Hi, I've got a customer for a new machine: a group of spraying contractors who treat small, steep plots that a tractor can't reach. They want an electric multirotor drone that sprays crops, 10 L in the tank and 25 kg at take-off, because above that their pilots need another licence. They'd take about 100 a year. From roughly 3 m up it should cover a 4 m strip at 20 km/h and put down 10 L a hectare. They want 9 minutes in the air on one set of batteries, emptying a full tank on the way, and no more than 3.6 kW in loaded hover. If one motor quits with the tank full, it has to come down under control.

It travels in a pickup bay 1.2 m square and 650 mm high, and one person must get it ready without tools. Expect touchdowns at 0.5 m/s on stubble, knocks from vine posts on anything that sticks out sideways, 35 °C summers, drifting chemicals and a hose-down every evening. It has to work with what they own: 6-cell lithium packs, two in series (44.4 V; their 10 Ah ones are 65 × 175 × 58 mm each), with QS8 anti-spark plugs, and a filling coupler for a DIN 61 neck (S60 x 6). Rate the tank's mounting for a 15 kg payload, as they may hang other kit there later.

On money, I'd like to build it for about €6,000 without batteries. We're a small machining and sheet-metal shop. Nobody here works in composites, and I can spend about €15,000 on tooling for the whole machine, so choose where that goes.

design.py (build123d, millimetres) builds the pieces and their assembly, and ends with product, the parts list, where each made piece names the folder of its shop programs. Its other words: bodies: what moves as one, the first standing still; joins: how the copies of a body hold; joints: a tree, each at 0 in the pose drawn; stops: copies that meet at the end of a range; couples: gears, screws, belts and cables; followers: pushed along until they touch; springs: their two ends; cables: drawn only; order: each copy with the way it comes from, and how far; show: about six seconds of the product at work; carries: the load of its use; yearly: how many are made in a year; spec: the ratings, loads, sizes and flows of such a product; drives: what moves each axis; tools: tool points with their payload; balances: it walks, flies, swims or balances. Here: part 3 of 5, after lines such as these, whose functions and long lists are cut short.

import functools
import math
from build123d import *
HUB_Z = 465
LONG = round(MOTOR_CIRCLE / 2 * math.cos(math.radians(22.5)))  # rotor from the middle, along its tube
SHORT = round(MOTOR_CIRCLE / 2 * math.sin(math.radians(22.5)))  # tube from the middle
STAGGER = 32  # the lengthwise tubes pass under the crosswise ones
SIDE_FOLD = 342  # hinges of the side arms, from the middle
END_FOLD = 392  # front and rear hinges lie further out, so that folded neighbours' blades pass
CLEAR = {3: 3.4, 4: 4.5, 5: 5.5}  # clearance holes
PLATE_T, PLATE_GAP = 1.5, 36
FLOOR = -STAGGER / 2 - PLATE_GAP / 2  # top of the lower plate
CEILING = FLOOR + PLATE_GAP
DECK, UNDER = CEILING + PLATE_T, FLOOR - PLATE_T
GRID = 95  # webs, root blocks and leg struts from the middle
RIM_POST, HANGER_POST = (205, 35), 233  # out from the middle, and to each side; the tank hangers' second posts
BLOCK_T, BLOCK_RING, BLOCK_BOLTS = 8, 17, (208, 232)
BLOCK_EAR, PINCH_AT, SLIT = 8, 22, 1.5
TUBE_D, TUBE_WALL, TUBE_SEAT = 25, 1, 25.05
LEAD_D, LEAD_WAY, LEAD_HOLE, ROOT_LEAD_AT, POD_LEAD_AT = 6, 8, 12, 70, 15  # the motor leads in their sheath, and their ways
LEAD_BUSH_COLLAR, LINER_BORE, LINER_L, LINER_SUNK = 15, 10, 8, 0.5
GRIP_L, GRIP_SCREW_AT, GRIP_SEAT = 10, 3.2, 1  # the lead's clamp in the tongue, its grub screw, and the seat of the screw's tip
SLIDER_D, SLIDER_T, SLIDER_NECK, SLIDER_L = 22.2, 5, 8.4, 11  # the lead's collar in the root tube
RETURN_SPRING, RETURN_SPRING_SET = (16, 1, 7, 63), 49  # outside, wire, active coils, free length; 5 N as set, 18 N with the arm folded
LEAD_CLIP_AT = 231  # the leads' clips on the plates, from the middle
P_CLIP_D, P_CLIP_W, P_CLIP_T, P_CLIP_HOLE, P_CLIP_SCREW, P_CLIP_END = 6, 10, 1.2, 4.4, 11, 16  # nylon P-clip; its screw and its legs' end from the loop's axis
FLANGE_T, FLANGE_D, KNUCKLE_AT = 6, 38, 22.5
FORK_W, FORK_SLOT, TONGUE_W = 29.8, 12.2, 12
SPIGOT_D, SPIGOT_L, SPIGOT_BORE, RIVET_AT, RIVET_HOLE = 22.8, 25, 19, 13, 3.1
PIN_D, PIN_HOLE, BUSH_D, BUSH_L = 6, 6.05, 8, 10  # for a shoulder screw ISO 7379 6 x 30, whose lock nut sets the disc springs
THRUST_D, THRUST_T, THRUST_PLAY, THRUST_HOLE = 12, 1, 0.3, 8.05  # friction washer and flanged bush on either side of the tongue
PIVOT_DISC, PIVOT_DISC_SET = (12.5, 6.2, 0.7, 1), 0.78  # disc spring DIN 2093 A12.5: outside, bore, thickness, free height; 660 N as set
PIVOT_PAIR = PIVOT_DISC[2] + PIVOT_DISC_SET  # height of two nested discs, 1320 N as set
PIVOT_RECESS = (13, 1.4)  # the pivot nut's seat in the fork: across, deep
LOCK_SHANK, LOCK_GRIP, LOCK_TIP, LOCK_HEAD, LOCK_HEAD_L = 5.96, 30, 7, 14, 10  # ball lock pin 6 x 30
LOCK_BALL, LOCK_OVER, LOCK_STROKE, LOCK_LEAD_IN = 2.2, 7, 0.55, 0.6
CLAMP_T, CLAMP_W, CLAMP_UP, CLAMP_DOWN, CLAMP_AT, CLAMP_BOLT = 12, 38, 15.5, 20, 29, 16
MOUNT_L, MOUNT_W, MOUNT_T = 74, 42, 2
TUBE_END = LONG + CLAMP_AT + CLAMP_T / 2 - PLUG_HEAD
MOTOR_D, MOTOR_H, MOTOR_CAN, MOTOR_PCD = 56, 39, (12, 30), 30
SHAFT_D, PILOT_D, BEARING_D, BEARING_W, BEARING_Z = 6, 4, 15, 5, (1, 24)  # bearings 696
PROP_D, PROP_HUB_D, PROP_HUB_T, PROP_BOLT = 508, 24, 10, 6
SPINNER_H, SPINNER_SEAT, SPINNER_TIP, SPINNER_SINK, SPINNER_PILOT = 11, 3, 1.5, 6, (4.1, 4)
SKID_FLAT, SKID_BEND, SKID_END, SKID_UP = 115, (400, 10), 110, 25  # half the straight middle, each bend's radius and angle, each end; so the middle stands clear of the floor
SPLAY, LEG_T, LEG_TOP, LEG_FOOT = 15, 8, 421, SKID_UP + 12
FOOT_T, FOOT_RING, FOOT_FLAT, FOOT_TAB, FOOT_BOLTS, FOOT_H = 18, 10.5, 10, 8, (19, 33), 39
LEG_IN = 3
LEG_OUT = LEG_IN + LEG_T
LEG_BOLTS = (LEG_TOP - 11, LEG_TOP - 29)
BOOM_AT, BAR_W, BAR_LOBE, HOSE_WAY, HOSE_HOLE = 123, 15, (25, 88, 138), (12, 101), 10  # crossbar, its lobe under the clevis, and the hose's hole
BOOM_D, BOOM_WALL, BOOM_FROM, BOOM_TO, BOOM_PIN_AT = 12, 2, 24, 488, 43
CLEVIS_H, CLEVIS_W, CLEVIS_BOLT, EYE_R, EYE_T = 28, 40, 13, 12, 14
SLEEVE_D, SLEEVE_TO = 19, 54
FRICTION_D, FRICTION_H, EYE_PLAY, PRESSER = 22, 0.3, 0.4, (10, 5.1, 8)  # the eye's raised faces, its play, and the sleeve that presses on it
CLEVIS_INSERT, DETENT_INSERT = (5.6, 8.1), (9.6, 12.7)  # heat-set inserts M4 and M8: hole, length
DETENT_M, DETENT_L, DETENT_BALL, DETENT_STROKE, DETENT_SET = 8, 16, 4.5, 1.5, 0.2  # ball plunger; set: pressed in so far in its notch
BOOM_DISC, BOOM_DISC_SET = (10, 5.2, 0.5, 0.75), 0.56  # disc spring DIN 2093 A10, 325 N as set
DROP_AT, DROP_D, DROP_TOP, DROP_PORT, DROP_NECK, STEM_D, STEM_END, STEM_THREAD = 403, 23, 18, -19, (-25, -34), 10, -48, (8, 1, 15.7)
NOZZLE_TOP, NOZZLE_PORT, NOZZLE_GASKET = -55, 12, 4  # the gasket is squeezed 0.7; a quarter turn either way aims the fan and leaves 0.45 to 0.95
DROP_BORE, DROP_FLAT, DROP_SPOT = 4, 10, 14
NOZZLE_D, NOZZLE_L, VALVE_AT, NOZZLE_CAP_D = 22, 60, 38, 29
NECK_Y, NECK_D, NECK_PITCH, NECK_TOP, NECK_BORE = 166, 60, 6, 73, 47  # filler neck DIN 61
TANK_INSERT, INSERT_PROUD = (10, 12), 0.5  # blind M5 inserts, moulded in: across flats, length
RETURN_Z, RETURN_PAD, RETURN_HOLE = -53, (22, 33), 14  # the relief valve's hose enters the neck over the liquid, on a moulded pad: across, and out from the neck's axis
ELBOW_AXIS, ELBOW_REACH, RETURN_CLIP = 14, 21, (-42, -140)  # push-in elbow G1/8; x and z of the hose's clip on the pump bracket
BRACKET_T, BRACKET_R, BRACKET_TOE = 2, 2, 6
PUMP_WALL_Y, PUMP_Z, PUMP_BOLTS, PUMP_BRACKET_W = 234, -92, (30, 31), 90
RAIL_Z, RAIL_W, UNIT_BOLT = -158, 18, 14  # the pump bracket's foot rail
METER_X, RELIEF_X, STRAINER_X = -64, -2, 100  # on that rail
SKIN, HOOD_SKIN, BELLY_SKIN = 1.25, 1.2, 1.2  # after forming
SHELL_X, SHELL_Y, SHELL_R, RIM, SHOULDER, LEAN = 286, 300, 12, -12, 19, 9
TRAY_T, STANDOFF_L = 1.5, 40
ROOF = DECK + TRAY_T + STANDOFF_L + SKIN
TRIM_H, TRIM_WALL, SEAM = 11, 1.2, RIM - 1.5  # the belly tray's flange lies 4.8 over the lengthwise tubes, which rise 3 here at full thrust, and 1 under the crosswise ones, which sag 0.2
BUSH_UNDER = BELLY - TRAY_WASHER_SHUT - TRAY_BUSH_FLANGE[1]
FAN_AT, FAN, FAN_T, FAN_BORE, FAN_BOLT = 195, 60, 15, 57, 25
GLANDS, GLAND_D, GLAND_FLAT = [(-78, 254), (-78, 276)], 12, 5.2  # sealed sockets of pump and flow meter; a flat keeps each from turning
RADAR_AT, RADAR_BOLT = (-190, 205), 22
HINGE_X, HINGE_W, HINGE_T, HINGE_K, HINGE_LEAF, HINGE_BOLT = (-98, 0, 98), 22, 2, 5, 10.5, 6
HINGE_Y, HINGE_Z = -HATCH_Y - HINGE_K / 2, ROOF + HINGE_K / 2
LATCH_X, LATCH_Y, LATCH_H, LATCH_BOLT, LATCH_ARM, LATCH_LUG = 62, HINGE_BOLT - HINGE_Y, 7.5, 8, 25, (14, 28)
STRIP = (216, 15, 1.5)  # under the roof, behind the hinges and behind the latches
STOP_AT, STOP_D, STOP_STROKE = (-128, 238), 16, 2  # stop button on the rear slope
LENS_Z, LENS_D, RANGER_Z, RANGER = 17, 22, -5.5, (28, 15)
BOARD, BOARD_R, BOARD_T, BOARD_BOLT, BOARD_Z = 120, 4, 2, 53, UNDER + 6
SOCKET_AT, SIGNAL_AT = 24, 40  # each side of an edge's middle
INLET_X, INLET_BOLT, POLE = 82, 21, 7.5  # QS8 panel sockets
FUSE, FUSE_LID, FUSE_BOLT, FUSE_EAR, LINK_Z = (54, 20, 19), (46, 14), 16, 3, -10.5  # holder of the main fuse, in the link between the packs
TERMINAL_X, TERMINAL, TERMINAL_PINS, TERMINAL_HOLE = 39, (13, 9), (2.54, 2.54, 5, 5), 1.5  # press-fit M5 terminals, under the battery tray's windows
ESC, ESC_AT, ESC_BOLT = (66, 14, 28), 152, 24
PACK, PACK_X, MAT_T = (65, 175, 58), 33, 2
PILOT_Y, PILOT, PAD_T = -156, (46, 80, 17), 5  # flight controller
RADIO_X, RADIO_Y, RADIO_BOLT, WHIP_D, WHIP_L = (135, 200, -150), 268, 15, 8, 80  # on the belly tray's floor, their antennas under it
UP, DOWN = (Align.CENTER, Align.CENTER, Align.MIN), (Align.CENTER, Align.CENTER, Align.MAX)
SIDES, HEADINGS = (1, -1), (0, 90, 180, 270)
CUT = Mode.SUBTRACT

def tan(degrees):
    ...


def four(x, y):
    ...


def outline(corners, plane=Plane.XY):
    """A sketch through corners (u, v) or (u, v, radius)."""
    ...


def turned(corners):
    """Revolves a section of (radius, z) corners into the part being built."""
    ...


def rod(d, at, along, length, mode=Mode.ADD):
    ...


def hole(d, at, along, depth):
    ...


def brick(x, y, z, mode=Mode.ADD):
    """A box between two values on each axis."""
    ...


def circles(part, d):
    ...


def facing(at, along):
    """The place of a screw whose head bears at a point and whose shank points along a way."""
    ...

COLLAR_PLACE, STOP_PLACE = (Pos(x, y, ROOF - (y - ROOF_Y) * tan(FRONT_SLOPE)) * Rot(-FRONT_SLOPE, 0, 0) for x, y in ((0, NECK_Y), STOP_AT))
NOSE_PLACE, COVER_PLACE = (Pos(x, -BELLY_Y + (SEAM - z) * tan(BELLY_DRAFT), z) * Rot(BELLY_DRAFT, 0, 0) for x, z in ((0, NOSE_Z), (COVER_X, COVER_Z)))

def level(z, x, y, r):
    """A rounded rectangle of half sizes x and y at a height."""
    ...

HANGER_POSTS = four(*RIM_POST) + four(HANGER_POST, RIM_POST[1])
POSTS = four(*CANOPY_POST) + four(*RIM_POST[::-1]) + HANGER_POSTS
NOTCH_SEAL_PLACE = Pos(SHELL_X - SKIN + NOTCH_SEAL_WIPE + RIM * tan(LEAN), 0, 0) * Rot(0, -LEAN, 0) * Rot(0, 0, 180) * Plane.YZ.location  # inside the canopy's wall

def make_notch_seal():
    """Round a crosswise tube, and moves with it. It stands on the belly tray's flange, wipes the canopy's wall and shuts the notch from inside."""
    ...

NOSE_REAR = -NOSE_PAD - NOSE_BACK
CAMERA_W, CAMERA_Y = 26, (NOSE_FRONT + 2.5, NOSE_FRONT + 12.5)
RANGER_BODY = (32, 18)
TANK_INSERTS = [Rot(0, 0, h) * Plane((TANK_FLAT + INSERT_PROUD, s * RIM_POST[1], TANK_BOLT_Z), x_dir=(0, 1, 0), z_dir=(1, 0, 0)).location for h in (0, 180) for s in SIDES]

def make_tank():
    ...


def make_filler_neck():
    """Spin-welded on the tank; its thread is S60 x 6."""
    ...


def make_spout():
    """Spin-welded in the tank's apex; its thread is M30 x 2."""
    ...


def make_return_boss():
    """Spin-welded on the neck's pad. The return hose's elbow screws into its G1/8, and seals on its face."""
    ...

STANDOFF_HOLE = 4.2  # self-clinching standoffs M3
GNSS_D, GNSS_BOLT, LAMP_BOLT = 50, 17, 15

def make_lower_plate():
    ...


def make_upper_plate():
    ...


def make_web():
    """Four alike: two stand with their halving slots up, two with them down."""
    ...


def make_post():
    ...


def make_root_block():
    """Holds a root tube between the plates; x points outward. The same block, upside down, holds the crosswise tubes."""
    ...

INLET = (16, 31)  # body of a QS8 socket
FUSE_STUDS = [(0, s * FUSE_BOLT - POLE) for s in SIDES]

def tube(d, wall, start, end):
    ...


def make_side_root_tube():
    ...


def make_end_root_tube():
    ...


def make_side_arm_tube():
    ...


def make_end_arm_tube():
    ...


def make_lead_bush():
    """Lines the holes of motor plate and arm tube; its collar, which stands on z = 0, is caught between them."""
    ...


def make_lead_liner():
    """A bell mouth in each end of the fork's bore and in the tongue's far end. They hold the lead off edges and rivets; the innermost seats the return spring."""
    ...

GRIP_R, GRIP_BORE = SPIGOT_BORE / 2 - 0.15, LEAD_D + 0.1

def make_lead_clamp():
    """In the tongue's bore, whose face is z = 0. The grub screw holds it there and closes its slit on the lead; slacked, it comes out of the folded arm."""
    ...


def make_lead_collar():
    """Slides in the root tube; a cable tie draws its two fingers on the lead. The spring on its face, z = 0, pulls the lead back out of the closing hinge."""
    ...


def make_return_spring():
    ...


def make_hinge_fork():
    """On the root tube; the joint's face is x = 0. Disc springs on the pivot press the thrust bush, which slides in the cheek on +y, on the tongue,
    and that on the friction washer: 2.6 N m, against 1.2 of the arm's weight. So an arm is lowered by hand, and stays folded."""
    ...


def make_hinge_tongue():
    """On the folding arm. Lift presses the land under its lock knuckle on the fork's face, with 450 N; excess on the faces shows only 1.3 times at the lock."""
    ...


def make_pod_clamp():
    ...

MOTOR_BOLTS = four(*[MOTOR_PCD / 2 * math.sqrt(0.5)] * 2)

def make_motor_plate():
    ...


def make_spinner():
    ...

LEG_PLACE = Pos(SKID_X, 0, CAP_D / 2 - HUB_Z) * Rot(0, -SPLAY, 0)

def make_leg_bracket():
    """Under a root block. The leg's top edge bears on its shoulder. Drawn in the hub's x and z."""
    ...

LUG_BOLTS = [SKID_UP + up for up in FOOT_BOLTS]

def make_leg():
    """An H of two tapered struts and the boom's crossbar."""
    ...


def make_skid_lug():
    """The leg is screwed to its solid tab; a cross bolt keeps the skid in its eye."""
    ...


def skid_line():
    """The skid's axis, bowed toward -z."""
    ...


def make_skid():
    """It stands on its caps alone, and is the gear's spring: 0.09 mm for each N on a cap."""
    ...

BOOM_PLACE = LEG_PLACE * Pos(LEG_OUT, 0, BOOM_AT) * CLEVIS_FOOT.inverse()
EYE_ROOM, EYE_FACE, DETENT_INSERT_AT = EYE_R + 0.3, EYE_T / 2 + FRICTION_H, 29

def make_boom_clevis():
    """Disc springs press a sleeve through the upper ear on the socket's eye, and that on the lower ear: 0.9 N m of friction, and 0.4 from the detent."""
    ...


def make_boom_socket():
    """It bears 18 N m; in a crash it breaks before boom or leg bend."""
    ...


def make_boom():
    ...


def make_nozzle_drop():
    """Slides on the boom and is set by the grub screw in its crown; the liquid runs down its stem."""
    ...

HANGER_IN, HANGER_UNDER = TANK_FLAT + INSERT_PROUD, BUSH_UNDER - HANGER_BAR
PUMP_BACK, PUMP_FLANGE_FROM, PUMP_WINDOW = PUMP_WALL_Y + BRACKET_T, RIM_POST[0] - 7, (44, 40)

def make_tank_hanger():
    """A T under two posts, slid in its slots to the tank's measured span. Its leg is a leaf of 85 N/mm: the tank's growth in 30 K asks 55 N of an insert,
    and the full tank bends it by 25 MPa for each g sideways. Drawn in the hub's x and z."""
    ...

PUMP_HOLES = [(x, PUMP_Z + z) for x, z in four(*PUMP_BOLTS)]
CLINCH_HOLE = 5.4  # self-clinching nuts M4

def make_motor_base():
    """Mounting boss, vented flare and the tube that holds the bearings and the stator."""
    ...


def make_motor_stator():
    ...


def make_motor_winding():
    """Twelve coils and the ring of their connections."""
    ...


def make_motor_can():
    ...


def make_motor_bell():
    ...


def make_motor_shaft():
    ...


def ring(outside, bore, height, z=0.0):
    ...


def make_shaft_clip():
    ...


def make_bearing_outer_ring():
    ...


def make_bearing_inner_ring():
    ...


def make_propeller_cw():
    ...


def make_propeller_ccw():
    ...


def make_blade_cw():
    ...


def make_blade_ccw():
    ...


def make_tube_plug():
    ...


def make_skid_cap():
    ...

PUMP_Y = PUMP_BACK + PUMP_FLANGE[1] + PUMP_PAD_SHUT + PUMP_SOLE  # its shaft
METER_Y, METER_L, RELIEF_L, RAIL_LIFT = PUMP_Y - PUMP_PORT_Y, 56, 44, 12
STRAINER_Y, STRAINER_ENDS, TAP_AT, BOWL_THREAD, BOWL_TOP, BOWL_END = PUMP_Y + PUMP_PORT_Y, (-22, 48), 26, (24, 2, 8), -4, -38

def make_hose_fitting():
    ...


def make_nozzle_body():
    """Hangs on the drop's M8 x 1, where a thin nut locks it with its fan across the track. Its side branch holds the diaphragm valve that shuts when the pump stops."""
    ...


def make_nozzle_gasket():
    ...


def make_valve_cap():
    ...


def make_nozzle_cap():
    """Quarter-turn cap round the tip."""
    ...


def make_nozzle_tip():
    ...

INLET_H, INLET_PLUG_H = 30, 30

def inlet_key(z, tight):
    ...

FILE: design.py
def make_battery_socket():
    """Plus is the pole on +y."""
    with BuildPart() as socket:
        Box(*INLET, INLET_H, align=UP)
        Box(INLET[0], 2 * INLET_BOLT + 9, 6, align=UP)
        extrude(level(0, INLET[0] / 2 - 1.2, INLET[1] / 2 - 1.2, 2), -TRAY_T - 1)  # shields the leads from the tray's edge
        extrude(inlet_key(INLET_H, 0), -14, mode=CUT)
        for s in SIDES:
            hole(3, (0, s * INLET_BOLT, 0), (0, 0, 1), 6)
            hole(10, (0, s * POLE, 8), (0, 0, -1), 20)  # solder cups
    return socket.part


def make_battery_plug():
    with BuildPart() as plug:
        Box(*INLET, INLET_PLUG_H, align=UP)
        extrude(inlet_key(0, 0.02), -13.5)
    return plug.part


def make_main_fuse():
    """Hangs under the battery tray, z = 0, with its lid in the tray's window."""
    with BuildPart() as holder:
        Box(*FUSE, align=DOWN)
        extrude(level(0, 7, FUSE_BOLT + 5, 4), -FUSE_EAR)
        extrude(level(0, FUSE_LID[0] / 2, FUSE_LID[1] / 2, 1.5), TRAY_T)
        for s in SIDES:
            hole(CLEAR[3], (0, s * FUSE_BOLT, 0), (0, 0, -1), FUSE_EAR)
            hole(7, (s * FUSE[0] / 2, 0, LINK_Z - DECK), (-s, 0, 0), 8)  # ways to the M5 terminals
    return holder.part


def make_flight_controller():
    with BuildPart() as case:
        Box(*PILOT, align=UP)
        fillet(case.edges().filter_by(Axis.Z), 4)
        chamfer(case.edges().group_by(Axis.Z)[-1], 1.5)
        extrude(outline([(0, -22), (8, -4), (-8, -4)], Plane.XY.offset(PILOT[2])), -0.5, mode=CUT)  # points forward
    return case.part


def make_damper_pad():
    with BuildPart() as pad:
        with BuildSketch():
            RectangleRounded(PILOT[0] - 4, PILOT[1] - 4, 4)
            RectangleRounded(PILOT[0] - 24, PILOT[1] - 24, 4, mode=CUT)
        extrude(amount=PAD_T)
    return pad.part


def small_unit(x, y, z, radius, bolt):
    """A case that is screwed on from below by two M3."""
    with BuildPart() as case:
        with BuildSketch():
            RectangleRounded(x, y, radius) if radius < x / 2 else Circle(radius)
        extrude(amount=z)
        fillet(case.edges().group_by(Axis.Z)[-1], z / 4)
        for s in SIDES:
            hole(3, (0, s * bolt, 0), (0, 0, 1), 6)
    return case.part


def make_satellite_receiver():
    return small_unit(GNSS_D, GNSS_D, 16, GNSS_D / 2, GNSS_BOLT)


def radio(x, y, z):
    """Its whip antenna hangs through the belly tray, clear of the plates."""
    with BuildPart() as unit:
        add(small_unit(x, y, z, 3, RADIO_BOLT))
        turned([(0, 0), (WHIP_D / 2, 0), (WHIP_D / 2, -20), (WHIP_D / 2 - 1, -WHIP_L, 2), (0, -WHIP_L)])
    return unit.part


def make_radio_receiver():
    return radio(24, 44, 12)


def make_telemetry_radio():
    return radio(28, 50, 13)


def make_video_transmitter():
    return radio(26, 40, 10)


FAN_HUB, FAN_STRUT = 29, 2.4


def make_fan_frame():
    """It blows toward -z."""
    with BuildPart() as frame:
        with BuildSketch():
            RectangleRounded(FAN, FAN, 4)
            Circle(FAN_BORE / 2, mode=CUT)
            with Locations(four(FAN_BOLT, FAN_BOLT)):
                Circle(CLEAR[3] / 2, mode=CUT)
        extrude(amount=FAN_T)
        Cylinder(FAN_HUB / 2, FAN_STRUT, align=UP)
        with PolarLocations(FAN_HUB / 2 - 1, 4, 45):
            Box((FAN_BORE - FAN_HUB) / 2 + 2, 3.8, FAN_STRUT, align=(Align.MIN, Align.CENTER, Align.MIN))
        rod(3, (0, 0, 0), (0, 0, 1), FAN_T - 3)
    return frame.part


def make_fan_rotor():
    low, high = FAN_STRUT + 0.4, FAN_T - 0.5
    with BuildPart() as rotor:
        rod(FAN_HUB, (0, 0, low), (0, 0, 1), high - low)
        with Locations((0, 0, (low + high) / 2)), PolarLocations(FAN_HUB / 2 - 3, 7):
            Box((FAN_BORE - FAN_HUB) / 2 + 1.5, 15, 1, rotation=(38, 0, 0), align=(Align.MIN, Align.CENTER, Align.CENTER))  # flat blades
        hole(3.05, (0, 0, low), (0, 0, 1), FAN_T - 3 - low)
    return rotor.part


def panel_nut(thread_d, flats, height):
    with BuildPart() as nut:
        with BuildSketch():
            RegularPolygon(flats / 2, 6, major_radius=False)
            Circle(thread_d / 2, mode=CUT)
        extrude(amount=height)
    return nut.part


STOP_L, GLAND_L, GLAND_BACK, GLAND_PLUG_L = 22, 7, 9, 34


def make_stop_switch():
    """Its bezel seals on z = 0."""
    r = STOP_D / 2
    with BuildPart() as switch:
        turned([(0, -STOP_L), (r, -STOP_L), (r, 0), (r + 1.5, 0), (r + 1.5, 1), (r, 2), (r - 1.4, 2), (r - 1.4, -2 - STOP_STROKE), (0, -2 - STOP_STROKE)])
    return switch.part


def make_stop_button():
    with BuildPart() as button:
        turned([(0, -2), (STOP_D / 2 - 1.45, -2), (STOP_D / 2 - 1.45, 5, 1), (0, 5)])
    return button.part


def make_stop_nut():
    return panel_nut(STOP_D, 19, 3)


def make_belly_socket():
    """Its flange seals on the tray's floor; z = 0 is the floor's outside."""
    r = GLAND_D / 2
    with BuildPart() as socket:
        turned([(0, -GLAND_BACK), (5, -GLAND_BACK), (5, -BELLY_SKIN - 2), (r + 1.5, -BELLY_SKIN - 2), (r + 1.5, -BELLY_SKIN), (r, -BELLY_SKIN), (r, GLAND_L), (4, GLAND_L), (4, 0), (0, 0)])
        brick((GLAND_FLAT, r), (-r, r), (-BELLY_SKIN, GLAND_L), CUT)
    return socket.part


def make_socket_nut():
    return panel_nut(GLAND_D, 14, 2.5)


def make_belly_plug():
    with BuildPart() as plug:
        turned([(0, 1), (4, 1), (4, GLAND_L), (5, GLAND_L), (5, GLAND_PLUG_L - 10), (3.2, GLAND_PLUG_L), (0, GLAND_PLUG_L)])
    return plug.part


def make_status_lamp():
    return small_unit(20, 44, 12, 6, LAMP_BOLT)


def make_height_radar():
    return small_unit(44, 60, 14, 5, RADAR_BOLT)


def make_camera():
    with BuildPart() as camera:
        brick((-CAMERA_W / 2, CAMERA_W / 2), CAMERA_Y, (LENS_Z - CAMERA_W / 2, LENS_Z + CAMERA_W / 2))
        rod(LENS_D, (0, CAMERA_Y[0], LENS_Z), (0, -1, 0), 6)
        chamfer(camera.edges().group_by(Axis.Y)[0], 1)
        hole(LENS_D - 6, (0, CAMERA_Y[0] - 6, LENS_Z), (0, 1, 0), 1.5)
    return camera.part


def make_range_sensor():
    with BuildPart() as sensor:
        brick((-RANGER_BODY[0] / 2, RANGER_BODY[0] / 2), (CAMERA_Y[0], NOSE_REAR), (RANGER_Z - RANGER_BODY[1] / 2, RANGER_Z + RANGER_BODY[1] / 2))
        with BuildSketch(Plane.XZ.offset(-CAMERA_Y[0])):
            with Locations((0, RANGER_Z)):
                RectangleRounded(*RANGER, 5)
        extrude(amount=3.5)
        for s in SIDES:
            hole(10, (s * 6.5, CAMERA_Y[0] - 3.5, RANGER_Z), (0, 1, 0), 1.5)  # emitter and receiver
        brick((-5, 5), (NOSE_REAR - 9, NOSE_REAR), (RANGER_Z + 3, RANGER_Z + RANGER_BODY[1]), CUT)  # socket
    return sensor.part


def grommet(d, bore, panel, lip):
    """Its flange lies on z = 0; the cone is pushed through the panel."""
    r = d / 2
    with BuildPart() as part:
        turned([(bore / 2, 2), (r + 2, 2, 1), (r + 2, 0), (r, 0), (r, -panel), (r + lip, -panel), (bore / 2 + 0.6, -panel - 3), (bore / 2, -panel - 3)])
    return part.part


def make_hose_grommet():
    return grommet(HOSE_HOLE, 7, LEG_T, 0.7)

def make_tube_grommet():
    """Drawn as it lies on a root tube's wall; the tube's axis is x."""
    r = TUBE_D / 2
    with BuildPart() as part:
        for d, outer, inner in ((LEAD_HOLE + 4, r + 2, r), (LEAD_HOLE, r, r - TUBE_WALL), (LEAD_HOLE + 1.6, r - TUBE_WALL, r - TUBE_WALL - 1.5)):
            with BuildPart() as layer:
                tube(2 * outer, outer - inner, -d, d)
                rod(d, (0, 0, 0), (0, -1, 0), TUBE_D, Mode.INTERSECT)
        hole(LEAD_WAY, (0, 0, 0), (0, -1, 0), TUBE_D)
    return part.part


# ---------------------------------------------------------------- bought: hinges and fasteners

def hatch_leaf(knuckles):
    """One leaf, flat toward -y from the pin, which is the x axis."""
    with BuildPart() as leaf:
        brick((-HINGE_W / 2, HINGE_W / 2), (-HINGE_LEAF, -HINGE_K / 2 - 0.2), (-HINGE_K / 2, HINGE_T - HINGE_K / 2))
        for x0, x1 in knuckles:
            brick((x0, x1), (-HINGE_K, 0), (-HINGE_K / 2, HINGE_T - HINGE_K / 2))
            rod(HINGE_K, (x0, 0, 0), (1, 0, 0), x1 - x0)
        with Locations((0, -HINGE_BOLT, HINGE_T - HINGE_K / 2)):
            CounterSinkHole(1.6, 3.4, counter_sink_angle=90)
    return leaf.part


def make_hatch_hinge_foot():
    with BuildPart() as leaf:
        add(hatch_leaf([(-HINGE_W / 2, -6), (6, HINGE_W / 2)]))
        rod(2.5, (-HINGE_W / 2, 0, 0), (1, 0, 0), HINGE_W)
    return leaf.part


def make_hatch_hinge_leaf():
    with BuildPart() as leaf:
        add(hatch_leaf([(-5.9, 5.9)]))
        hole(2.56, (-HINGE_W / 2, 0, 0), (1, 0, 0), HINGE_W)
    return leaf.part


KEY = {3: 2.5, 4: 3, 5: 4}


def screw(m, length, head, key, top):
    """A shank under a head of the given section, with a hexagon socket."""
    with BuildPart() as part:
        turned([(0, -length), (m / 2 - 0.12 * m, -length), (m / 2, 0.12 * m - length), *head, (0, top)])
        if key:
            with BuildSketch(Plane.XY.offset(top)):
                RegularPolygon(key / 2, 6, major_radius=False)
            extrude(amount=-0.35 * m, mode=CUT)
    return part.part


@functools.cache
def standard(name):
    """Screws, nuts and inserts by their standard's name, such as ISO4762 M4x16."""
    kind, size = name.split()
    m, length = (*map(int, size.lstrip("M").split("x")), 0)[:2]
    r = m / 2
    if kind == "ISO4762":
        head = {3: 2.75, 4: 3.5, 5: 4.25}[m]
        return screw(m, length, [(r, 0), (head, 0), (head, 0.9 * m), (head - 0.1 * m, m)], KEY[m], m)
    if kind == "ISO7380":
        return screw(m, length, [(r, 0), (0.95 * m, 0), (0.95 * m, 0.1 * m), (0.72 * m, 0.4 * m), (0.42 * m, 0.55 * m)], KEY[m - 1] if m > 3 else 2, 0.55 * m)
    if kind == "ISO10642":
        return screw(m, length, [(r, -0.62 * m), (1.12 * m, 0)], 2, 0)
    if kind == "ISO4026":
        with BuildPart() as grub:
            Cylinder(r, length, align=DOWN)
            chamfer(grub.edges().sort_by(Axis.Z)[0], 0.12 * m)
            with BuildSketch():
                RegularPolygon(m / 4, 6, major_radius=False)
            extrude(amount=-2, mode=CUT)
        return grub.part
    if kind == "ISO7089":
        return ring(m + 5, m + 0.3, m / 5)
    if kind == "ISO4035":
        return panel_nut(m, 13, 4)
    if kind == "STUD":
        return ring(m, 0, length)
    if kind == "INSERT":
        return ring(m + 1, m, length, -length)
    with BuildPart() as part:
        if kind == "ISO10511":
            flats, body, height = {3: (5.5, 2.4, 4), 4: (7, 3.2, 5), 5: (8, 4.7, 6.2)}[m]
            with BuildSketch():
                RegularPolygon(flats / 2, 6, major_radius=False)
            extrude(amount=body)
            Cylinder(0.47 * flats, height, align=UP)
        elif kind == "ISO2338":
            Cylinder(r, length, align=UP)
            chamfer(circles(part, m), 0.1 * m)
            return part.part
        elif kind == "CLINCH":
            turned([(0, -0.9), (CLINCH_HOLE / 2, -0.9), (CLINCH_HOLE / 2, 0), (3.95, 0), (3.95, 2), (0, 2)])
        else:  # self-clinching standoff
            Cylinder(STANDOFF_HOLE / 2, length, align=UP)
        Cylinder(r, 40, mode=CUT)
    return part.part


SET_SCREW_NYLON_D = 5  # thread, major diameter
SET_SCREW_NYLON_L = 10  # length with the tip
SET_SCREW_NYLON_PITCH = 0.8  # thread pitch, coarse
SET_SCREW_NYLON_KEY = 2.5  # hexagon socket, across flats
SET_SCREW_NYLON_SOCKET = 3  # socket depth
SET_SCREW_NYLON_TIP = 2.4  # tip diameter
SET_SCREW_NYLON_OUT = 1.2  # how far the tip stands out
SET_SCREW_NYLON_IN = 1.1  # how deep the tip sits in the screw


def make_set_screw_nylon_screw():
    with BuildPart() as screw:
        with Locations((0, 0, SET_SCREW_NYLON_OUT)):
            Cylinder(SET_SCREW_NYLON_D / 2, SET_SCREW_NYLON_L - SET_SCREW_NYLON_OUT, align=UP)
        chamfer(screw.edges().filter_by(GeomType.CIRCLE), 0.6 * SET_SCREW_NYLON_PITCH)
        with Locations((0, 0, SET_SCREW_NYLON_OUT)):
            Cylinder(SET_SCREW_NYLON_TIP / 2, SET_SCREW_NYLON_IN, align=UP, mode=CUT)
        with BuildSketch(Plane.XY.offset(SET_SCREW_NYLON_L)):
            RegularPolygon(SET_SCREW_NYLON_KEY / 2, 6, major_radius=False)
        extrude(amount=-SET_SCREW_NYLON_SOCKET, mode=CUT)
    return screw.part


def make_set_screw_nylon_tip():  # holds without denting the boom
    with BuildPart() as tip:
        Cylinder(SET_SCREW_NYLON_TIP / 2, SET_SCREW_NYLON_OUT + SET_SCREW_NYLON_IN, align=UP)
        chamfer(tip.edges().sort_by(Axis.Z)[0], 0.08 * SET_SCREW_NYLON_TIP)
    return tip.part


def disc_spring(outside, bore, thickness, free):
    """Drawn unloaded; its outer edge stands on z = 0."""
    with BuildPart() as disc:
        turned([(outside / 2, 0), (outside / 2, thickness), (bore / 2, free), (bore / 2, free - thickness)])
    return disc.part


def make_disc_spring():
    return disc_spring(*BOOM_DISC)


def make_pivot_spring():
    return disc_spring(*PIVOT_DISC)


def make_boom_sleeve():
    return ring(*PRESSER)


def make_clevis_insert():
    return ring(CLEVIS_INSERT[0] + 0.04, 4, CLEVIS_INSERT[1], -CLEVIS_INSERT[1])


def make_detent_insert():
    return ring(DETENT_INSERT[0] + 0.04, DETENT_M, DETENT_INSERT[1], -DETENT_INSERT[1])


LOCK_BALL_AT = ((LOCK_OVER - LOCK_BALL) / 2, 0, -LOCK_GRIP - 0.9)


def make_lock_pin():
    """Its balls stand out behind the far cheek until the button in its head is pressed; one is drawn, and the button as part of the head"""
    r, head, (ball_x, _, ball_z) = LOCK_SHANK / 2, LOCK_HEAD / 2, LOCK_BALL_AT
    end, floor = -LOCK_GRIP - LOCK_TIP, ball_x - LOCK_STROKE - LOCK_BALL / 2
    with BuildPart() as pin:
        turned([(0, end), (r - 1, end), (r, end + 2), (r, 0), (5, 0), (5, 2), (4, 2), (4, LOCK_HEAD_L - 3), (head, LOCK_HEAD_L - 3), (head, LOCK_HEAD_L, 1), (2.5, LOCK_HEAD_L),
                (2.5, LOCK_HEAD_L + 3, 0.6), (0, LOCK_HEAD_L + 3)])
        hole(LOCK_BALL + 0.06, (floor, 0, ball_z), (1, 0, 0), ball_x + 0.4 - floor)
        hole(LOCK_BALL - 0.15, (floor, 0, ball_z), (1, 0, 0), r)  # the staked mouth
    return pin.part


def make_lock_ball():
    with BuildPart() as ball:
        with Locations(LOCK_BALL_AT):
            Sphere(LOCK_BALL / 2)
    return ball.part


SHOULDER_SCREW_D = 6  # shoulder diameter, h8
SHOULDER_SCREW_L = 30  # shoulder length, +0.25 / 0
SHOULDER_SCREW_M = 5  # thread, major diameter
SHOULDER_SCREW_PITCH = 0.8  # thread pitch
SHOULDER_SCREW_B = 9.5  # thread length below the shoulder, neck included
SHOULDER_SCREW_NECK = 3.86  # neck diameter between thread and shoulder
SHOULDER_SCREW_NECKW = 2.4  # neck length, without thread
SHOULDER_SCREW_RELIEF = 2  # grinding relief under the head, where the shoulder doesn't guide
SHOULDER_SCREW_HEAD = 10  # head diameter
SHOULDER_SCREW_K = 4.5  # head height
SHOULDER_SCREW_HEX = 3  # hexagon socket, across flats
SHOULDER_SCREW_SOCKET = 2.4  # socket depth


def make_shoulder_screw_screw():
    down = (Align.CENTER, Align.CENTER, Align.MAX)
    with BuildPart() as screw:
        with Locations((0, 0, SHOULDER_SCREW_L + SHOULDER_SCREW_K)):
            Cylinder(SHOULDER_SCREW_HEAD / 2, SHOULDER_SCREW_K, align=down)
        chamfer(screw.edges().group_by(Axis.Z)[-1], 0.04 * SHOULDER_SCREW_HEAD)
        with BuildSketch(Plane.XY.offset(SHOULDER_SCREW_L + SHOULDER_SCREW_K)):
            RegularPolygon(SHOULDER_SCREW_HEX / 2, 6, major_radius=False)
        extrude(amount=-SHOULDER_SCREW_SOCKET, mode=Mode.SUBTRACT)
        with Locations((0, 0, SHOULDER_SCREW_L)):
            Cylinder(0.47 * SHOULDER_SCREW_D, SHOULDER_SCREW_RELIEF, align=down)
        with Locations((0, 0, SHOULDER_SCREW_L - SHOULDER_SCREW_RELIEF)):
            Cylinder(SHOULDER_SCREW_D / 2, SHOULDER_SCREW_L - SHOULDER_SCREW_RELIEF, align=down)  # the ground shoulder
        chamfer(screw.edges().group_by(Axis.Z)[0], 0.03 * SHOULDER_SCREW_D)
        Cylinder(SHOULDER_SCREW_NECK / 2, SHOULDER_SCREW_NECKW, align=down)
        with Locations((0, 0, -SHOULDER_SCREW_NECKW)):
            Cylinder(SHOULDER_SCREW_M / 2, SHOULDER_SCREW_B - SHOULDER_SCREW_NECKW, align=down)  # the thread, at its major diameter
        chamfer(screw.edges().group_by(Axis.Z)[0], 0.6 * SHOULDER_SCREW_PITCH)
    return screw.part


def make_thrust_bush():
    r = BUSH_D / 2
    with BuildPart() as bush:
        turned([(PIN_HOLE / 2, 0), (THRUST_D / 2, 0), (THRUST_D / 2, THRUST_T), (r, THRUST_T), (r, BUSH_L - 0.2), (r - 0.2, BUSH_L), (PIN_HOLE / 2, BUSH_L)])
    return bush.part


def make_friction_washer():
    return ring(THRUST_D, PIN_D + 0.2, THRUST_T)


def make_pivot_bush():
    lead_in = 0.6
    with BuildPart() as bush:
        Cylinder(BUSH_D / 2, BUSH_L, align=UP)
        chamfer(bush.edges().filter_by(GeomType.CIRCLE), lead_in, lead_in * tan(20), reference=bush.faces().filter_by(GeomType.CYLINDER)[0])
        Cylinder(PIN_D / 2, 3 * BUSH_L, mode=CUT)
        chamfer(circles(bush, PIN_D), 0.2)
        with Locations((0, -BUSH_D / 2, 0)):
            Box(0.1 + 0.008 * BUSH_D, BUSH_D, 3 * BUSH_L, mode=CUT)  # the joint
    return bush.part


BLIND_RIVET_D = 3  # body diameter
BLIND_RIVET_GRIP = 3.3  # stack that it is drawn set in
BLIND_RIVET_HEAD = 6.3  # head diameter
BLIND_RIVET_RIM = 0.45  # thickness of the head's rim, over the sheet
BLIND_RIVET_CROWN = 1.3  # height of the head over the sheet
BLIND_RIVET_SINK = 0.0  # depth of the 120 degree countersink, 0 for a dome head
BLIND_RIVET_BULB = 4.3  # diameter of the set blind end
BLIND_RIVET_MANDREL = 2  # mandrel diameter


def make_blind_rivet_body():
    bore, back = BLIND_RIVET_MANDREL / 2, -BLIND_RIVET_GRIP
    with BuildPart() as body:
        with BuildSketch(Plane.XZ):
            with BuildLine():
                Polyline((BLIND_RIVET_HEAD / 2, BLIND_RIVET_RIM), (BLIND_RIVET_HEAD / 2, 0), (BLIND_RIVET_D / 2, -BLIND_RIVET_SINK), (BLIND_RIVET_D / 2, back))
                Spline((BLIND_RIVET_D / 2, back), (BLIND_RIVET_BULB / 2, back - 0.4 * BLIND_RIVET_D), (0.54 * BLIND_RIVET_D, back - BLIND_RIVET_D), tangents=((1, 0), (-0.2, -1)))  # swollen by the mandrel
                Polyline((0.54 * BLIND_RIVET_D, back - BLIND_RIVET_D), (bore, back - BLIND_RIVET_D), (bore, BLIND_RIVET_CROWN))
                ThreePointArc((bore, BLIND_RIVET_CROWN), (0.32 * BLIND_RIVET_HEAD, BLIND_RIVET_RIM + 0.72 * (BLIND_RIVET_CROWN - BLIND_RIVET_RIM)), (BLIND_RIVET_HEAD / 2, BLIND_RIVET_RIM))
            make_face()
        revolve(axis=Axis.Z)
    return body.part


def make_blind_rivet_mandrel():
    top, tail = 0.3 * BLIND_RIVET_CROWN, -BLIND_RIVET_GRIP - BLIND_RIVET_D
    with BuildPart() as mandrel:
        with Locations((0, 0, (top + tail) / 2)):
            Cylinder(BLIND_RIVET_MANDREL / 2, top - tail)  # broken off inside the head
        with Locations((0, 0, tail - 0.2 * BLIND_RIVET_D)):
            Cylinder(0.46 * BLIND_RIVET_D, 0.4 * BLIND_RIVET_D)
        fillet(mandrel.edges().group_by(Axis.Z)[0], 0.25 * BLIND_RIVET_D)
    return mandrel.part


P_CLIP_AXIS, P_CLIP_LEGS = P_CLIP_D / 2 + P_CLIP_T, 2 * P_CLIP_T + 0.2  # heights of the loop's axis, and of both legs


def make_p_clip():
    """Drawn closed. Its lower leg lies on z = 0, the loop's axis runs along y, and the screw is at +x."""
    r, bend, upper = (P_CLIP_D + P_CLIP_T) / 2, 1 + P_CLIP_T / 2, P_CLIP_LEGS - P_CLIP_T / 2  # to the middle of the band
    fall = math.degrees(math.asin((P_CLIP_AXIS - upper - bend) / (r + bend)))
    knee = (r + bend) * math.cos(math.radians(fall))
    with BuildPart() as band:
        with BuildLine(Plane.XZ) as path:
            Line((P_CLIP_END, P_CLIP_T / 2), (0, P_CLIP_T / 2))
            CenterArc((0, P_CLIP_AXIS), r, -90, -270 - fall)
            CenterArc((knee, upper + bend), bend, 180 - fall, 90 + fall)
            Line((knee, upper), (P_CLIP_END, upper))
        with BuildSketch(Plane((P_CLIP_END, 0, P_CLIP_T / 2), x_dir=(0, 1, 0), z_dir=(-1, 0, 0))):
            Rectangle(P_CLIP_W, P_CLIP_T)
        sweep(path=path.line)
        hole(P_CLIP_HOLE, (P_CLIP_SCREW, 0, 0), (0, 0, 1), P_CLIP_LEGS)
        fillet(band.edges().filter_by(Axis.Z).group_by(Axis.X)[-1], 0.4 * P_CLIP_W)
    return band.part


TIE_W, TIE_T, TIE_HEAD = 2.5, 1, (5, 3.6, 4.7)  # cable tie: its strap, and its head's length, height and width


def make_lead_tie():
    """Drawn closed round z, with its tail cut off."""
    r = SLIDER_NECK / 2
    with BuildPart() as tie:
        with BuildSketch():
            Circle(r + TIE_T)
            Rectangle(r + TIE_T, r + TIE_T, align=Align.MAX)
            Circle(r, mode=CUT)
            Rectangle(r, r, align=Align.MAX, mode=CUT)
        extrude(amount=TIE_W / 2, both=True)
        with BuildSketch():
            with Locations((-r - TIE_T / 2, -r - TIE_HEAD[1] / 2)):
                RectangleRounded(*TIE_HEAD[:2], 1)
        extrude(amount=TIE_HEAD[2] / 2, both=True)
    return tie.part


def make_tank_insert():
    """Bolted into the mould. The hexagon keeps it from turning; its knurl against pulling out is not drawn"""
    flats, length = TANK_INSERT
    with BuildPart() as insert:
        with BuildSketch():
            RegularPolygon(flats / 2, 6, major_radius=False)
        extrude(amount=-length)
        hole(5, (0, 0, 0), (0, 0, -1), length - 2)
    return insert.part


def make_latch_base():
    with BuildPart() as base:
        with BuildSketch():
            SlotOverall(2 * LATCH_BOLT + 8, 12)
        extrude(amount=LATCH_H)
        turned([(0, LATCH_H), (2.5, LATCH_H), (2.5, LATCH_H + 4), (3.5, LATCH_H + 4), (3.5, LATCH_H + 6), (0, LATCH_H + 6)])
        for s in SIDES:
            hole(3, (s * LATCH_BOLT, 0, 0), (0, 0, 1), 6.5)
    return base.part


def make_latch_lever():
    """A quarter turn lays it over the hatch frame's lug; its tall wing takes a gloved thumb."""
    with BuildPart() as lever:
        with BuildSketch(Plane.XY.offset(LATCH_H)):
            Rectangle(LATCH_ARM, 8, align=(Align.MIN, Align.CENTER))
            fillet(vertices().group_by(Axis.X)[-1], 2)
        extrude(amount=3)
        rod(12, (0, 0, LATCH_H), (0, 0, 1), 8)
        extrude(outline([(-5, LATCH_H), (LATCH_ARM - 1, LATCH_H), (LATCH_ARM - 1, LATCH_H + 20, 5), (-5, LATCH_H + 14, 3)], Plane.XZ), 1.5, both=True)
        hole(5.05, (0, 0, LATCH_H), (0, 0, 1), 4)
        hole(7.2, (0, 0, LATCH_H + 3.97), (0, 0, 1), 2.2)
    return lever.part


def make_canopy_standoff():
    with BuildPart() as standoff:
        with BuildSketch():
            RegularPolygon(3.5, 6, major_radius=False)
        extrude(amount=STANDOFF_L)
        rod(4, (0, 0, 0), (0, 0, -1), 10)
        hole(4, (0, 0, STANDOFF_L), (0, 0, -1), 13)
    return standoff.part


def make_detent_body():
    r, bore = DETENT_M / 2, DETENT_BALL / 2
    with BuildPart() as body:
        turned([(0, -DETENT_L), (r - 0.6, -DETENT_L), (r, 0.6 - DETENT_L), (r, -0.6), (r - 0.6, 0), (bore - 0.03, 0), (bore - 0.03, -0.27), (bore + 0.05, -0.27), (bore + 0.05, -10), (0, -10)])
        brick((-r, r), (-0.6, 0.6), (-DETENT_L, 1.5 - DETENT_L), CUT)
    return body.part


def make_detent_ball():
    with BuildPart() as ball:
        with Locations((0, 0, DETENT_STROKE - DETENT_SET - DETENT_BALL / 2)):
            Sphere(DETENT_BALL / 2)
    return ball.part


# ---------------------------------------------------------------- where the pieces sit

X, Y, Z = Vector(1, 0, 0), Vector(0, 1, 0), Vector(0, 0, 1)
HUB = Pos(0, 0, HUB_Z)
FLIP, UPRIGHT, ACROSS = Rot(180, 0, 0), Rot(90, 0, 0), Plane.YZ.location
QUARTERS = [(heading, side) for heading in HEADINGS for side in SIDES]
lengthwise = lambda heading: heading % 180 > 0

# An arm's frame lies on its tube's axis, level with the hub's middle: x runs out to the rotor.
ARMS = [HUB * Rot(0, 0, h) * Pos(0, s * SHORT, -STAGGER * lengthwise(h)) for h, s in QUARTERS]
FOLDS = [END_FOLD if lengthwise(h) else SIDE_FOLD for h, s in QUARTERS]
KNUCKLES = [arm * Pos(fold, 0, 0) for arm, fold in zip(ARMS, FOLDS)]
PIVOTS = [k * facing((0, TONGUE_W / 2, -KNUCKLE_AT), -Y) for k in KNUCKLES]  # on the tongue's flank
PIVOT_SEAM = BUSH_L + PIVOT_PAIR  # where a pivot's two pairs of disc springs meet
LOCKS = [k * facing((0, s * FORK_W / 2, KNUCKLE_AT), -s * Y) for k, (h, s) in zip(KNUCKLES, QUARTERS)]  # their heads face outboard
RIVETS = [k * Pos(s * (FLANGE_T + RIVET_AT), 0, TUBE_D / 2) for s in (-1, 1) for k in KNUCKLES]
SPRING_SEAT = FLANGE_T + SPIGOT_L  # inboard of the hinge: the fork's inner end
SLIDER_AT = SPRING_SEAT + RETURN_SPRING_SET
SLIDERS = [k * Pos(-SLIDER_AT, 0, 0) * ACROSS for k in KNUCKLES]
LINERS = [k * facing((-x, 0, 0), X) for x in (LINER_SUNK, SPRING_SEAT - LINER_L) for k in KNUCKLES] + [k * facing((SPRING_SEAT - LINER_L, 0, 0), -X) for k in KNUCKLES]
# The leads are clipped to the plate that lies nearer to their tube.
CLIPS = [HUB * Rot(0, 0, h) * Plane((ROOT_LEAD_AT, s * LEAD_CLIP_AT, FLOOR if lengthwise(h) else CEILING), x_dir=-X, z_dir=Z if lengthwise(h) else -Z).location for h, s in QUARTERS]
CLIPS.append(HUB * Plane((RETURN_CLIP[0], PUMP_WALL_Y, RETURN_CLIP[1]), x_dir=X, z_dir=-Y).location)  # the return hose's
CLIP_SEATS = [clip * Pos(P_CLIP_SCREW, 0, P_CLIP_LEGS) for clip in CLIPS]
PODS = [arm * Pos(LONG, 0, 0) for arm in ARMS]
MOTORS = [pod * Pos(0, 0, -CLAMP_DOWN - MOUNT_T) * FLIP for pod in PODS]
BEARINGS = [motor * Pos(0, 0, z) for motor in MOTORS for z in BEARING_Z]
PROPELLERS = [motor * Pos(0, 0, MOTOR_H + PROP_HUB_T / 2) * Rot(0, 0, 90 * lengthwise(h)) for motor, (h, s) in zip(MOTORS, QUARTERS)]
BELLS = [p * Pos(0, 0, -MOTOR_H - PROP_HUB_T / 2) for p in PROPELLERS]

BLOCKS = [HUB * Rot(0, 0, h) * Pos(SHORT, s * GRID, 0 if lengthwise(h) else -STAGGER) * Rot(-90 if lengthwise(h) else 90, 0, 0) for h, s in QUARTERS]
WEBS = [HUB * Rot(0, 0, h) * Pos(0, GRID, -STAGGER / 2) * Rot(-90 if lengthwise(h) else 90, 0, 0) * Pos(0, 0, -PLATE_T / 2) for h in (0, 180, 90, 270)]
CONTROLLERS = [web * Pos(t * ESC_AT, 0, 0 if k > 1 else PLATE_T) * Rot(-90 if k > 1 else 90, 0, 0) * Rot(0, 90 - 90 * t, 0) for k, web in enumerate(WEBS) for t in SIDES]
SOCKETS = [HUB * Rot(0, 0, h) * Pos(BOARD / 2, s * SOCKET_AT, BOARD_Z + BOARD_T) for h, s in QUARTERS]
FLANKS = [HUB * Rot(0, 0, h) for h in (0, 180)]
LEGS = [flank * LEG_PLACE for flank in FLANKS]
SKIDS = [leg * Pos(0, 0, SKID_UP) for leg in LEGS]
SKID_CAPS = [skid * Rot(0, 0, s * 90) * facing(skid_line() @ 1, -(skid_line() % 1)) for skid in SKIDS for s in SIDES]
BOOMS = [flank * BOOM_PLACE for flank in FLANKS]
DROPS = [boom * Pos(DROP_AT, 0, 0) for boom in BOOMS]
NOZZLES = [drop * Pos(0, 0, NOZZLE_TOP) for drop in DROPS]
DETENTS = [boom * facing((-EYE_ROOM, 0, 0), -X) for boom in BOOMS]
NOSE, PUMP = HUB * NOSE_PLACE, HUB * Pos(0, PUMP_Y, PUMP_Z)
PORTS_Z = RAIL_Z - RAIL_LIFT
METER, RELIEF, STRAINER = (HUB * Pos(x, y, PORTS_Z) for x, y in ((METER_X, METER_Y), (RELIEF_X, METER_Y), (STRAINER_X, STRAINER_Y)))
STOP = HUB * STOP_PLACE
RETURN = HUB * Plane((-RETURN_PAD[1], NECK_Y, RETURN_Z), x_dir=Y, z_dir=-X).location
DUCTS = [flank * Pos(FAN_AT, 0, DECK) for flank in FLANKS]
FANS = [duct * Pos(0, 0, -PLATE_T - FAN_T) for duct in DUCTS]
LATCHES = [HUB * Pos(s * LATCH_X, LATCH_Y, ROOF) * Rot(0, 0, 90 - 90 * s) for s in SIDES]
RADIOS = [HUB * Pos(x, RADIO_Y, UNDER) * Rot(0, 0, 90) for x in RADIO_X]
TERMINALS = [HUB * Pos(s * TERMINAL_X, POLE, BOARD_Z + BOARD_T) * Rot(0, 0, 90 - 90 * s) for s in SIDES]
HINGES = [HUB * Pos(x, HINGE_Y, HINGE_Z) for x in HINGE_X]
TRAY_TOP, MAT_TOP = DECK + TRAY_T, DECK + TRAY_T + MAT_T
INLETS = [flank * Pos(INLET_X, 0, TRAY_TOP) for flank in FLANKS]  # turned against each other: plus of one faces minus of the other
PUMP_MOUNTS = [HUB * facing((x, PUMP_BACK, z), -Y) for x, z in PUMP_HOLES]
HINGE_FEET, STRIP_UNDER = [(x, -LATCH_Y) for x in HINGE_X], ROOF - SKIN - STRIP[2]
DISC_SEAMS = [EYE_FACE + PRESSER[2] + k * BOOM_DISC_SET for k in (1, 3)]  # where a boom's disc springs meet in pairs
TRIMS = [HUB * Rot(0, 0, h) * Pos(0, SKIN / 2 - (SHELL_X if lengthwise(h) else SHELL_Y), RIM) * Rot(-LEAN, 0, 0) * Pos(0, 0, SEAM - RIM) for h in (0, 180, 90, 270)]
CORNER_TRIMS = [HUB * Pos(x, y, 0) * Rot(0, 0, h) for (x, y), h in zip(four(SHELL_X, SHELL_Y), HEADINGS)]


def placed(part, places):
    return [place * part for place in places]


def standing(points, z):
    return [HUB * Pos(x, y, z) for x, y in points]


def hanging(points, z):
    return [HUB * Pos(x, y, z) * FLIP for x, y in points]


if __name__ == "__main__":
    assembly = Compound(children=[
        HUB * Pos(0, 0, UNDER) * make_lower_plate(),  # Lower plate-1
        HUB * Pos(0, 0, CEILING) * make_upper_plate(),  # Upper plate-1
        *placed(make_web(), WEBS),  # Web
        *placed(make_post(), standing(POSTS, FLOOR)),  # Post
        *placed(standard("ISO7380 M4x12"), standing(POSTS[4:], DECK) + hanging(POSTS[:4] + POSTS[6:8], BUSH_UNDER)),  # Post screw
        *placed(make_root_block(), BLOCKS),  # Root block
        *placed(standard("ISO4762 M4x16"), [b * facing((BLOCK_EAR, PINCH_AT, 0), -X) for b in BLOCKS]),  # Pinch screw
        *placed(standard("ISO4762 M4x45"), [HUB * Rot(0, 0, h) * Pos(r, s * GRID, DECK) for h in (0, 180, 90, 270) for s in SIDES for r in BLOCK_BOLTS]),  # Block bolt
        *placed(standard("ISO10511 M4"), [HUB * Rot(0, 0, h) * Pos(r, s * GRID, UNDER) * FLIP for h in (90, 270) for s in SIDES for r in BLOCK_BOLTS]),  # Block nut
        *placed(make_side_root_tube(), ARMS[0::4]),  # Side root tube
        *placed(make_end_root_tube(), ARMS[2::4]),  # End root tube
        *placed(standard("ISO2338 3x6"), [arm * facing((GRID, BLOCK_RING, 0), Y) for arm in ARMS[::2]]),  # Root dowel
        *placed(make_tube_grommet(), [arm * Pos(ROOT_LEAD_AT, 0, 0) * (FLIP if s < 0 else Pos()) for arm, (h, s) in zip(ARMS, QUARTERS)]),  # Tube grommet
        *placed(make_notch_seal(), [arm * NOTCH_SEAL_PLACE for arm in ARMS[0:2] + ARMS[4:6]]),  # Notch seal
        *placed(make_hinge_fork(), KNUCKLES),  # Hinge fork
        *placed(make_hinge_tongue(), KNUCKLES),  # Hinge tongue
        *placed(make_lead_liner(), LINERS),  # Lead liner
        *placed(make_lead_clamp(), [k * ACROSS for k in KNUCKLES]),  # Lead clamp
        *placed(standard("ISO4026 M3x10"), [k * facing((GRIP_SCREW_AT, GRIP_R - GRIP_SEAT + 10, 0), -Y) for k in KNUCKLES]),  # Lead clamp screw
        *placed(make_return_spring(), SLIDERS),  # Return spring
        *placed(make_lead_collar(), SLIDERS),  # Lead collar
        *placed(make_lead_tie(), [s * Pos(0, 0, -SLIDER_T - 2.5) for s in SLIDERS]),  # Lead tie
        *placed(make_p_clip(), CLIPS),  # P-clip
        *placed(standard("ISO7380 M4x12"), [clip * facing((P_CLIP_SCREW, 0, -t), Z) for clip, t in zip(CLIPS, [PLATE_T] * 8 + [BRACKET_T])]),  # Clip screw
        *placed(standard("ISO7089 M4"), CLIP_SEATS),  # Clip washer
        *placed(standard("ISO10511 M4"), [seat * Pos(0, 0, 0.8) for seat in CLIP_SEATS]),  # Clip nut
        *placed(make_blind_rivet_body(), RIVETS),  # Rivet
        *placed(make_blind_rivet_mandrel(), RIVETS),  # Rivet mandrel
        *placed(make_pivot_bush(), [k * Pos(0, BUSH_L / 2, -KNUCKLE_AT) * UPRIGHT * Rot(0, 0, 90) for k in KNUCKLES]),  # Pivot bush
        *placed(make_friction_washer(), [p * Pos(0, 0, -TONGUE_W - THRUST_T) for p in PIVOTS]),  # Friction washer
        *placed(make_thrust_bush(), PIVOTS),  # Thrust bush
        *placed(make_pivot_spring(), [p * facing((0, 0, PIVOT_SEAM), s * Z) * Pos(0, 0, n * PIVOT_DISC[2]) for p in PIVOTS for s, n in ((1, 1), (1, 0), (-1, 0), (-1, 1))]),  # Pivot spring
        *placed(make_shoulder_screw_screw(), [p * Pos(0, 0, PIVOT_SEAM + PIVOT_PAIR - SHOULDER_SCREW_L) for p in PIVOTS]),  # Pivot screw
        *placed(standard("ISO10511 M5"), [k * facing((0, PIVOT_RECESS[1] - FORK_W / 2, -KNUCKLE_AT), Y) for k in KNUCKLES]),  # Pivot nut
        *placed(make_lock_pin(), LOCKS),  # Lock pin
        *placed(make_lock_ball(), LOCKS),  # Lock ball
        *placed(make_side_arm_tube(), ARMS[0:2] + ARMS[4:6]),  # Side arm tube
        *placed(make_end_arm_tube(), ARMS[2:4] + ARMS[6:8]),  # End arm tube
        *placed(make_tube_plug(), [arm * facing((TUBE_END, 0, 0), -X) for arm in ARMS]),  # Tube plug
        *placed(make_lead_bush(), [pod * Pos(-POD_LEAD_AT, 0, -CLAMP_DOWN) for pod in PODS]),  # Lead bush
        *placed(make_pod_clamp(), [pod * Pos(s * CLAMP_AT, 0, 0) * ACROSS for pod in PODS for s in SIDES]),  # Pod clamp
        *placed(standard("ISO2338 3x10"), [pod * Pos(-CLAMP_AT, 0, -CLAMP_DOWN) for pod in PODS]),  # Pod dowel
        *placed(make_motor_plate(), [pod * Pos(0, 0, -CLAMP_DOWN - MOUNT_T) for pod in PODS]),  # Motor plate
        *placed(standard("ISO4762 M3x40"), [m * Pos(x, y, 0) for m in MOTORS for x, y in four(CLAMP_AT, CLAMP_BOLT)]),  # Pod bolt
        *placed(standard("ISO4762 M3x6"), [pod * Pos(x, y, -CLAMP_DOWN) for pod in PODS for x, y in MOTOR_BOLTS]),  # Motor screw
        *placed(make_motor_base(), MOTORS),  # Motor base
        *placed(make_motor_stator(), MOTORS),  # Motor stator
        *placed(make_motor_winding(), MOTORS),  # Motor winding
        *placed(make_bearing_outer_ring(), BEARINGS),  # Bearing outer ring
        *placed(make_bearing_inner_ring(), BEARINGS),  # Bearing inner ring
        *placed(make_motor_shaft(), BELLS),  # Motor shaft
        *placed(make_shaft_clip(), BELLS),  # Shaft clip
        *placed(make_motor_bell(), BELLS),  # Motor bell
        *placed(make_motor_can(), BELLS),  # Motor can
        *placed(make_propeller_cw(), PROPELLERS[::2]),  # Propeller CW
        *placed(make_propeller_ccw(), PROPELLERS[1::2]),  # Propeller CCW
        *placed(make_blade_cw(), [p * Rot(0, 0, a) for p in PROPELLERS[::2] for a in (0, 180)]),  # Blade CW

        *placed(make_blade_ccw(), [p * Rot(0, 0, a) for p in PROPELLERS[1::2] for a in (0, 180)]),  # Blade CCW
        *placed(make_spinner(), [p * Pos(0, 0, PROP_HUB_T / 2) for p in PROPELLERS]),  # Spinner
        *placed(standard("ISO4762 M3x20"), [p * Pos(s * PROP_BOLT, 0, PROP_HUB_T / 2 + SPINNER_SEAT) for p in PROPELLERS for s in SIDES]),  # Propeller screw

        *placed(make_leg_bracket(), [f * Pos(0, s * GRID, 0) * UPRIGHT for f in FLANKS for s in SIDES]),  # Leg bracket
        *placed(make_leg(), [leg * Pos(LEG_IN, 0, 0) * ACROSS for leg in LEGS]),  # Leg
        *placed(standard("ISO7380 M4x16"), [leg * facing((LEG_OUT, s * GRID, up), -X) for leg in LEGS for s in SIDES for up in LEG_BOLTS]),  # Leg screw
        *placed(make_hose_grommet(), [leg * facing((LEG_OUT, s * HOSE_WAY[0], HOSE_WAY[1]), -X) for leg, s in zip(LEGS, SIDES)]),  # Hose grommet
        *placed(make_skid_lug(), [skid * Pos(0, s * GRID, 0) * UPRIGHT for skid in SKIDS for s in SIDES]),  # Skid lug
        *placed(standard("ISO4762 M4x16"), [leg * facing((LEG_OUT, s * GRID, up), -X) for leg in LEGS for s in SIDES for up in LUG_BOLTS]),  # Lug screw
        *placed(standard("ISO7380 M3x25"), [skid * facing((-FOOT_FLAT, s * GRID, 0), X) for skid in SKIDS for s in SIDES]),  # Skid bolt
        *placed(standard("ISO10511 M3"), [skid * facing((FOOT_FLAT, s * GRID, 0), -X) for skid in SKIDS for s in SIDES]),  # Skid nut
        *placed(make_skid(), [skid * Rot(0, 0, 90) for skid in SKIDS]),  # Skid
        *placed(make_skid_cap(), SKID_CAPS),  # Skid cap

        *placed(make_boom_clevis(), BOOMS),  # Boom clevis
        *placed(make_clevis_insert(), [leg * facing((LEG_OUT, s * CLEVIS_BOLT, BOOM_AT), X) for leg in LEGS for s in SIDES]),  # Clevis insert
        *placed(standard("ISO7380 M4x16"), [leg * facing((LEG_IN, s * CLEVIS_BOLT, BOOM_AT), X) for leg in LEGS for s in SIDES]),  # Clevis screw
        *placed(make_detent_insert(), [boom * facing((-DETENT_INSERT_AT, 0, 0), X) for boom in BOOMS]),  # Detent insert
        *placed(make_detent_body(), DETENTS),  # Detent body
        *placed(make_detent_ball(), DETENTS),  # Detent ball
        *placed(make_boom_socket(), BOOMS),  # Boom socket
        *placed(standard("ISO4762 M5x40"), [boom * Pos(0, 0, DISC_SEAMS[-1] + BOOM_DISC_SET) for boom in BOOMS]),  # Boom pivot bolt
        *placed(make_boom_sleeve(), [boom * Pos(0, 0, EYE_FACE) for boom in BOOMS]),  # Boom sleeve
        *placed(make_disc_spring(), [boom * facing((0, 0, z), s * Z) for boom in BOOMS for z in DISC_SEAMS for s in SIDES]),  # Disc spring
        *placed(standard("ISO7089 M5"), [boom * Pos(0, 0, -CLEVIS_H / 2) * FLIP for boom in BOOMS]),  # Boom washer
        *placed(standard("ISO10511 M5"), [boom * Pos(0, 0, -CLEVIS_H / 2 - 1) * FLIP for boom in BOOMS]),  # Boom pivot nut
        *placed(make_boom(), BOOMS),  # Boom
        *placed(standard("ISO7380 M3x20"), [boom * facing((BOOM_PIN_AT, SLEEVE_D / 2 - 1.5, 0), -Y) for boom in BOOMS]),  # Boom bolt
        *placed(standard("ISO10511 M3"), [boom * facing((BOOM_PIN_AT, 1.5 - SLEEVE_D / 2, 0), Y) for boom in BOOMS] + hanging(HINGE_FEET, STRIP_UNDER) + hanging(FUSE_STUDS, DECK - FUSE_EAR)),  # Small nut
        *placed(make_nozzle_drop(), DROPS),  # Nozzle drop
        *placed(make_set_screw_nylon_screw(), [drop * Pos(0, 0, BOOM_D / 2) for drop in DROPS]),  # Grub screw
        *placed(make_set_screw_nylon_tip(), [drop * Pos(0, 0, BOOM_D / 2) for drop in DROPS]),  # Grub tip
        *placed(make_nozzle_gasket(), [n * Pos(0, 0, -NOZZLE_PORT) for n in NOZZLES]),  # Nozzle gasket
        *placed(standard("ISO4035 M8x1"), NOZZLES),  # Nozzle nut
        *placed(make_hose_fitting(), [drop * facing((1 - DROP_FLAT, 0, DROP_PORT), X) for drop in DROPS]),  # Hose fitting
        *placed(make_nozzle_body(), NOZZLES),  # Nozzle body
        *placed(make_valve_cap(), [n * facing((-12, 0, -VALVE_AT), X) for n in NOZZLES]),  # Valve cap
        *placed(make_nozzle_cap(), [n * Pos(0, 0, 9 - NOZZLE_L) for n in NOZZLES]),  # Nozzle cap
        *placed(make_nozzle_tip(), [n * Pos(0, 0, -NOZZLE_L - 6) for n in NOZZLES]),  # Nozzle tip

        HUB * make_tank(),  # Tank-1
        HUB * Pos(0, NECK_Y, 0) * make_filler_neck(),  # Filler neck-1
        HUB * make_spout(),  # Spout-1
        *placed(make_tank_hanger(), [f * Pos(0, s * RIM_POST[1], 0) * UPRIGHT for f in FLANKS for s in SIDES]),  # Tank hanger
        *placed(standard("ISO7089 M4"), hanging(HANGER_POSTS, HANGER_UNDER)),  # Hanger washer
        *placed(standard("ISO7380 M4x20"), hanging(HANGER_POSTS, HANGER_UNDER - 0.8)),  # Hanger screw
        *placed(make_tank_insert(), [HUB * place for place in TANK_INSERTS]),  # Tank insert
        RETURN * make_return_boss(),  # Return boss-1
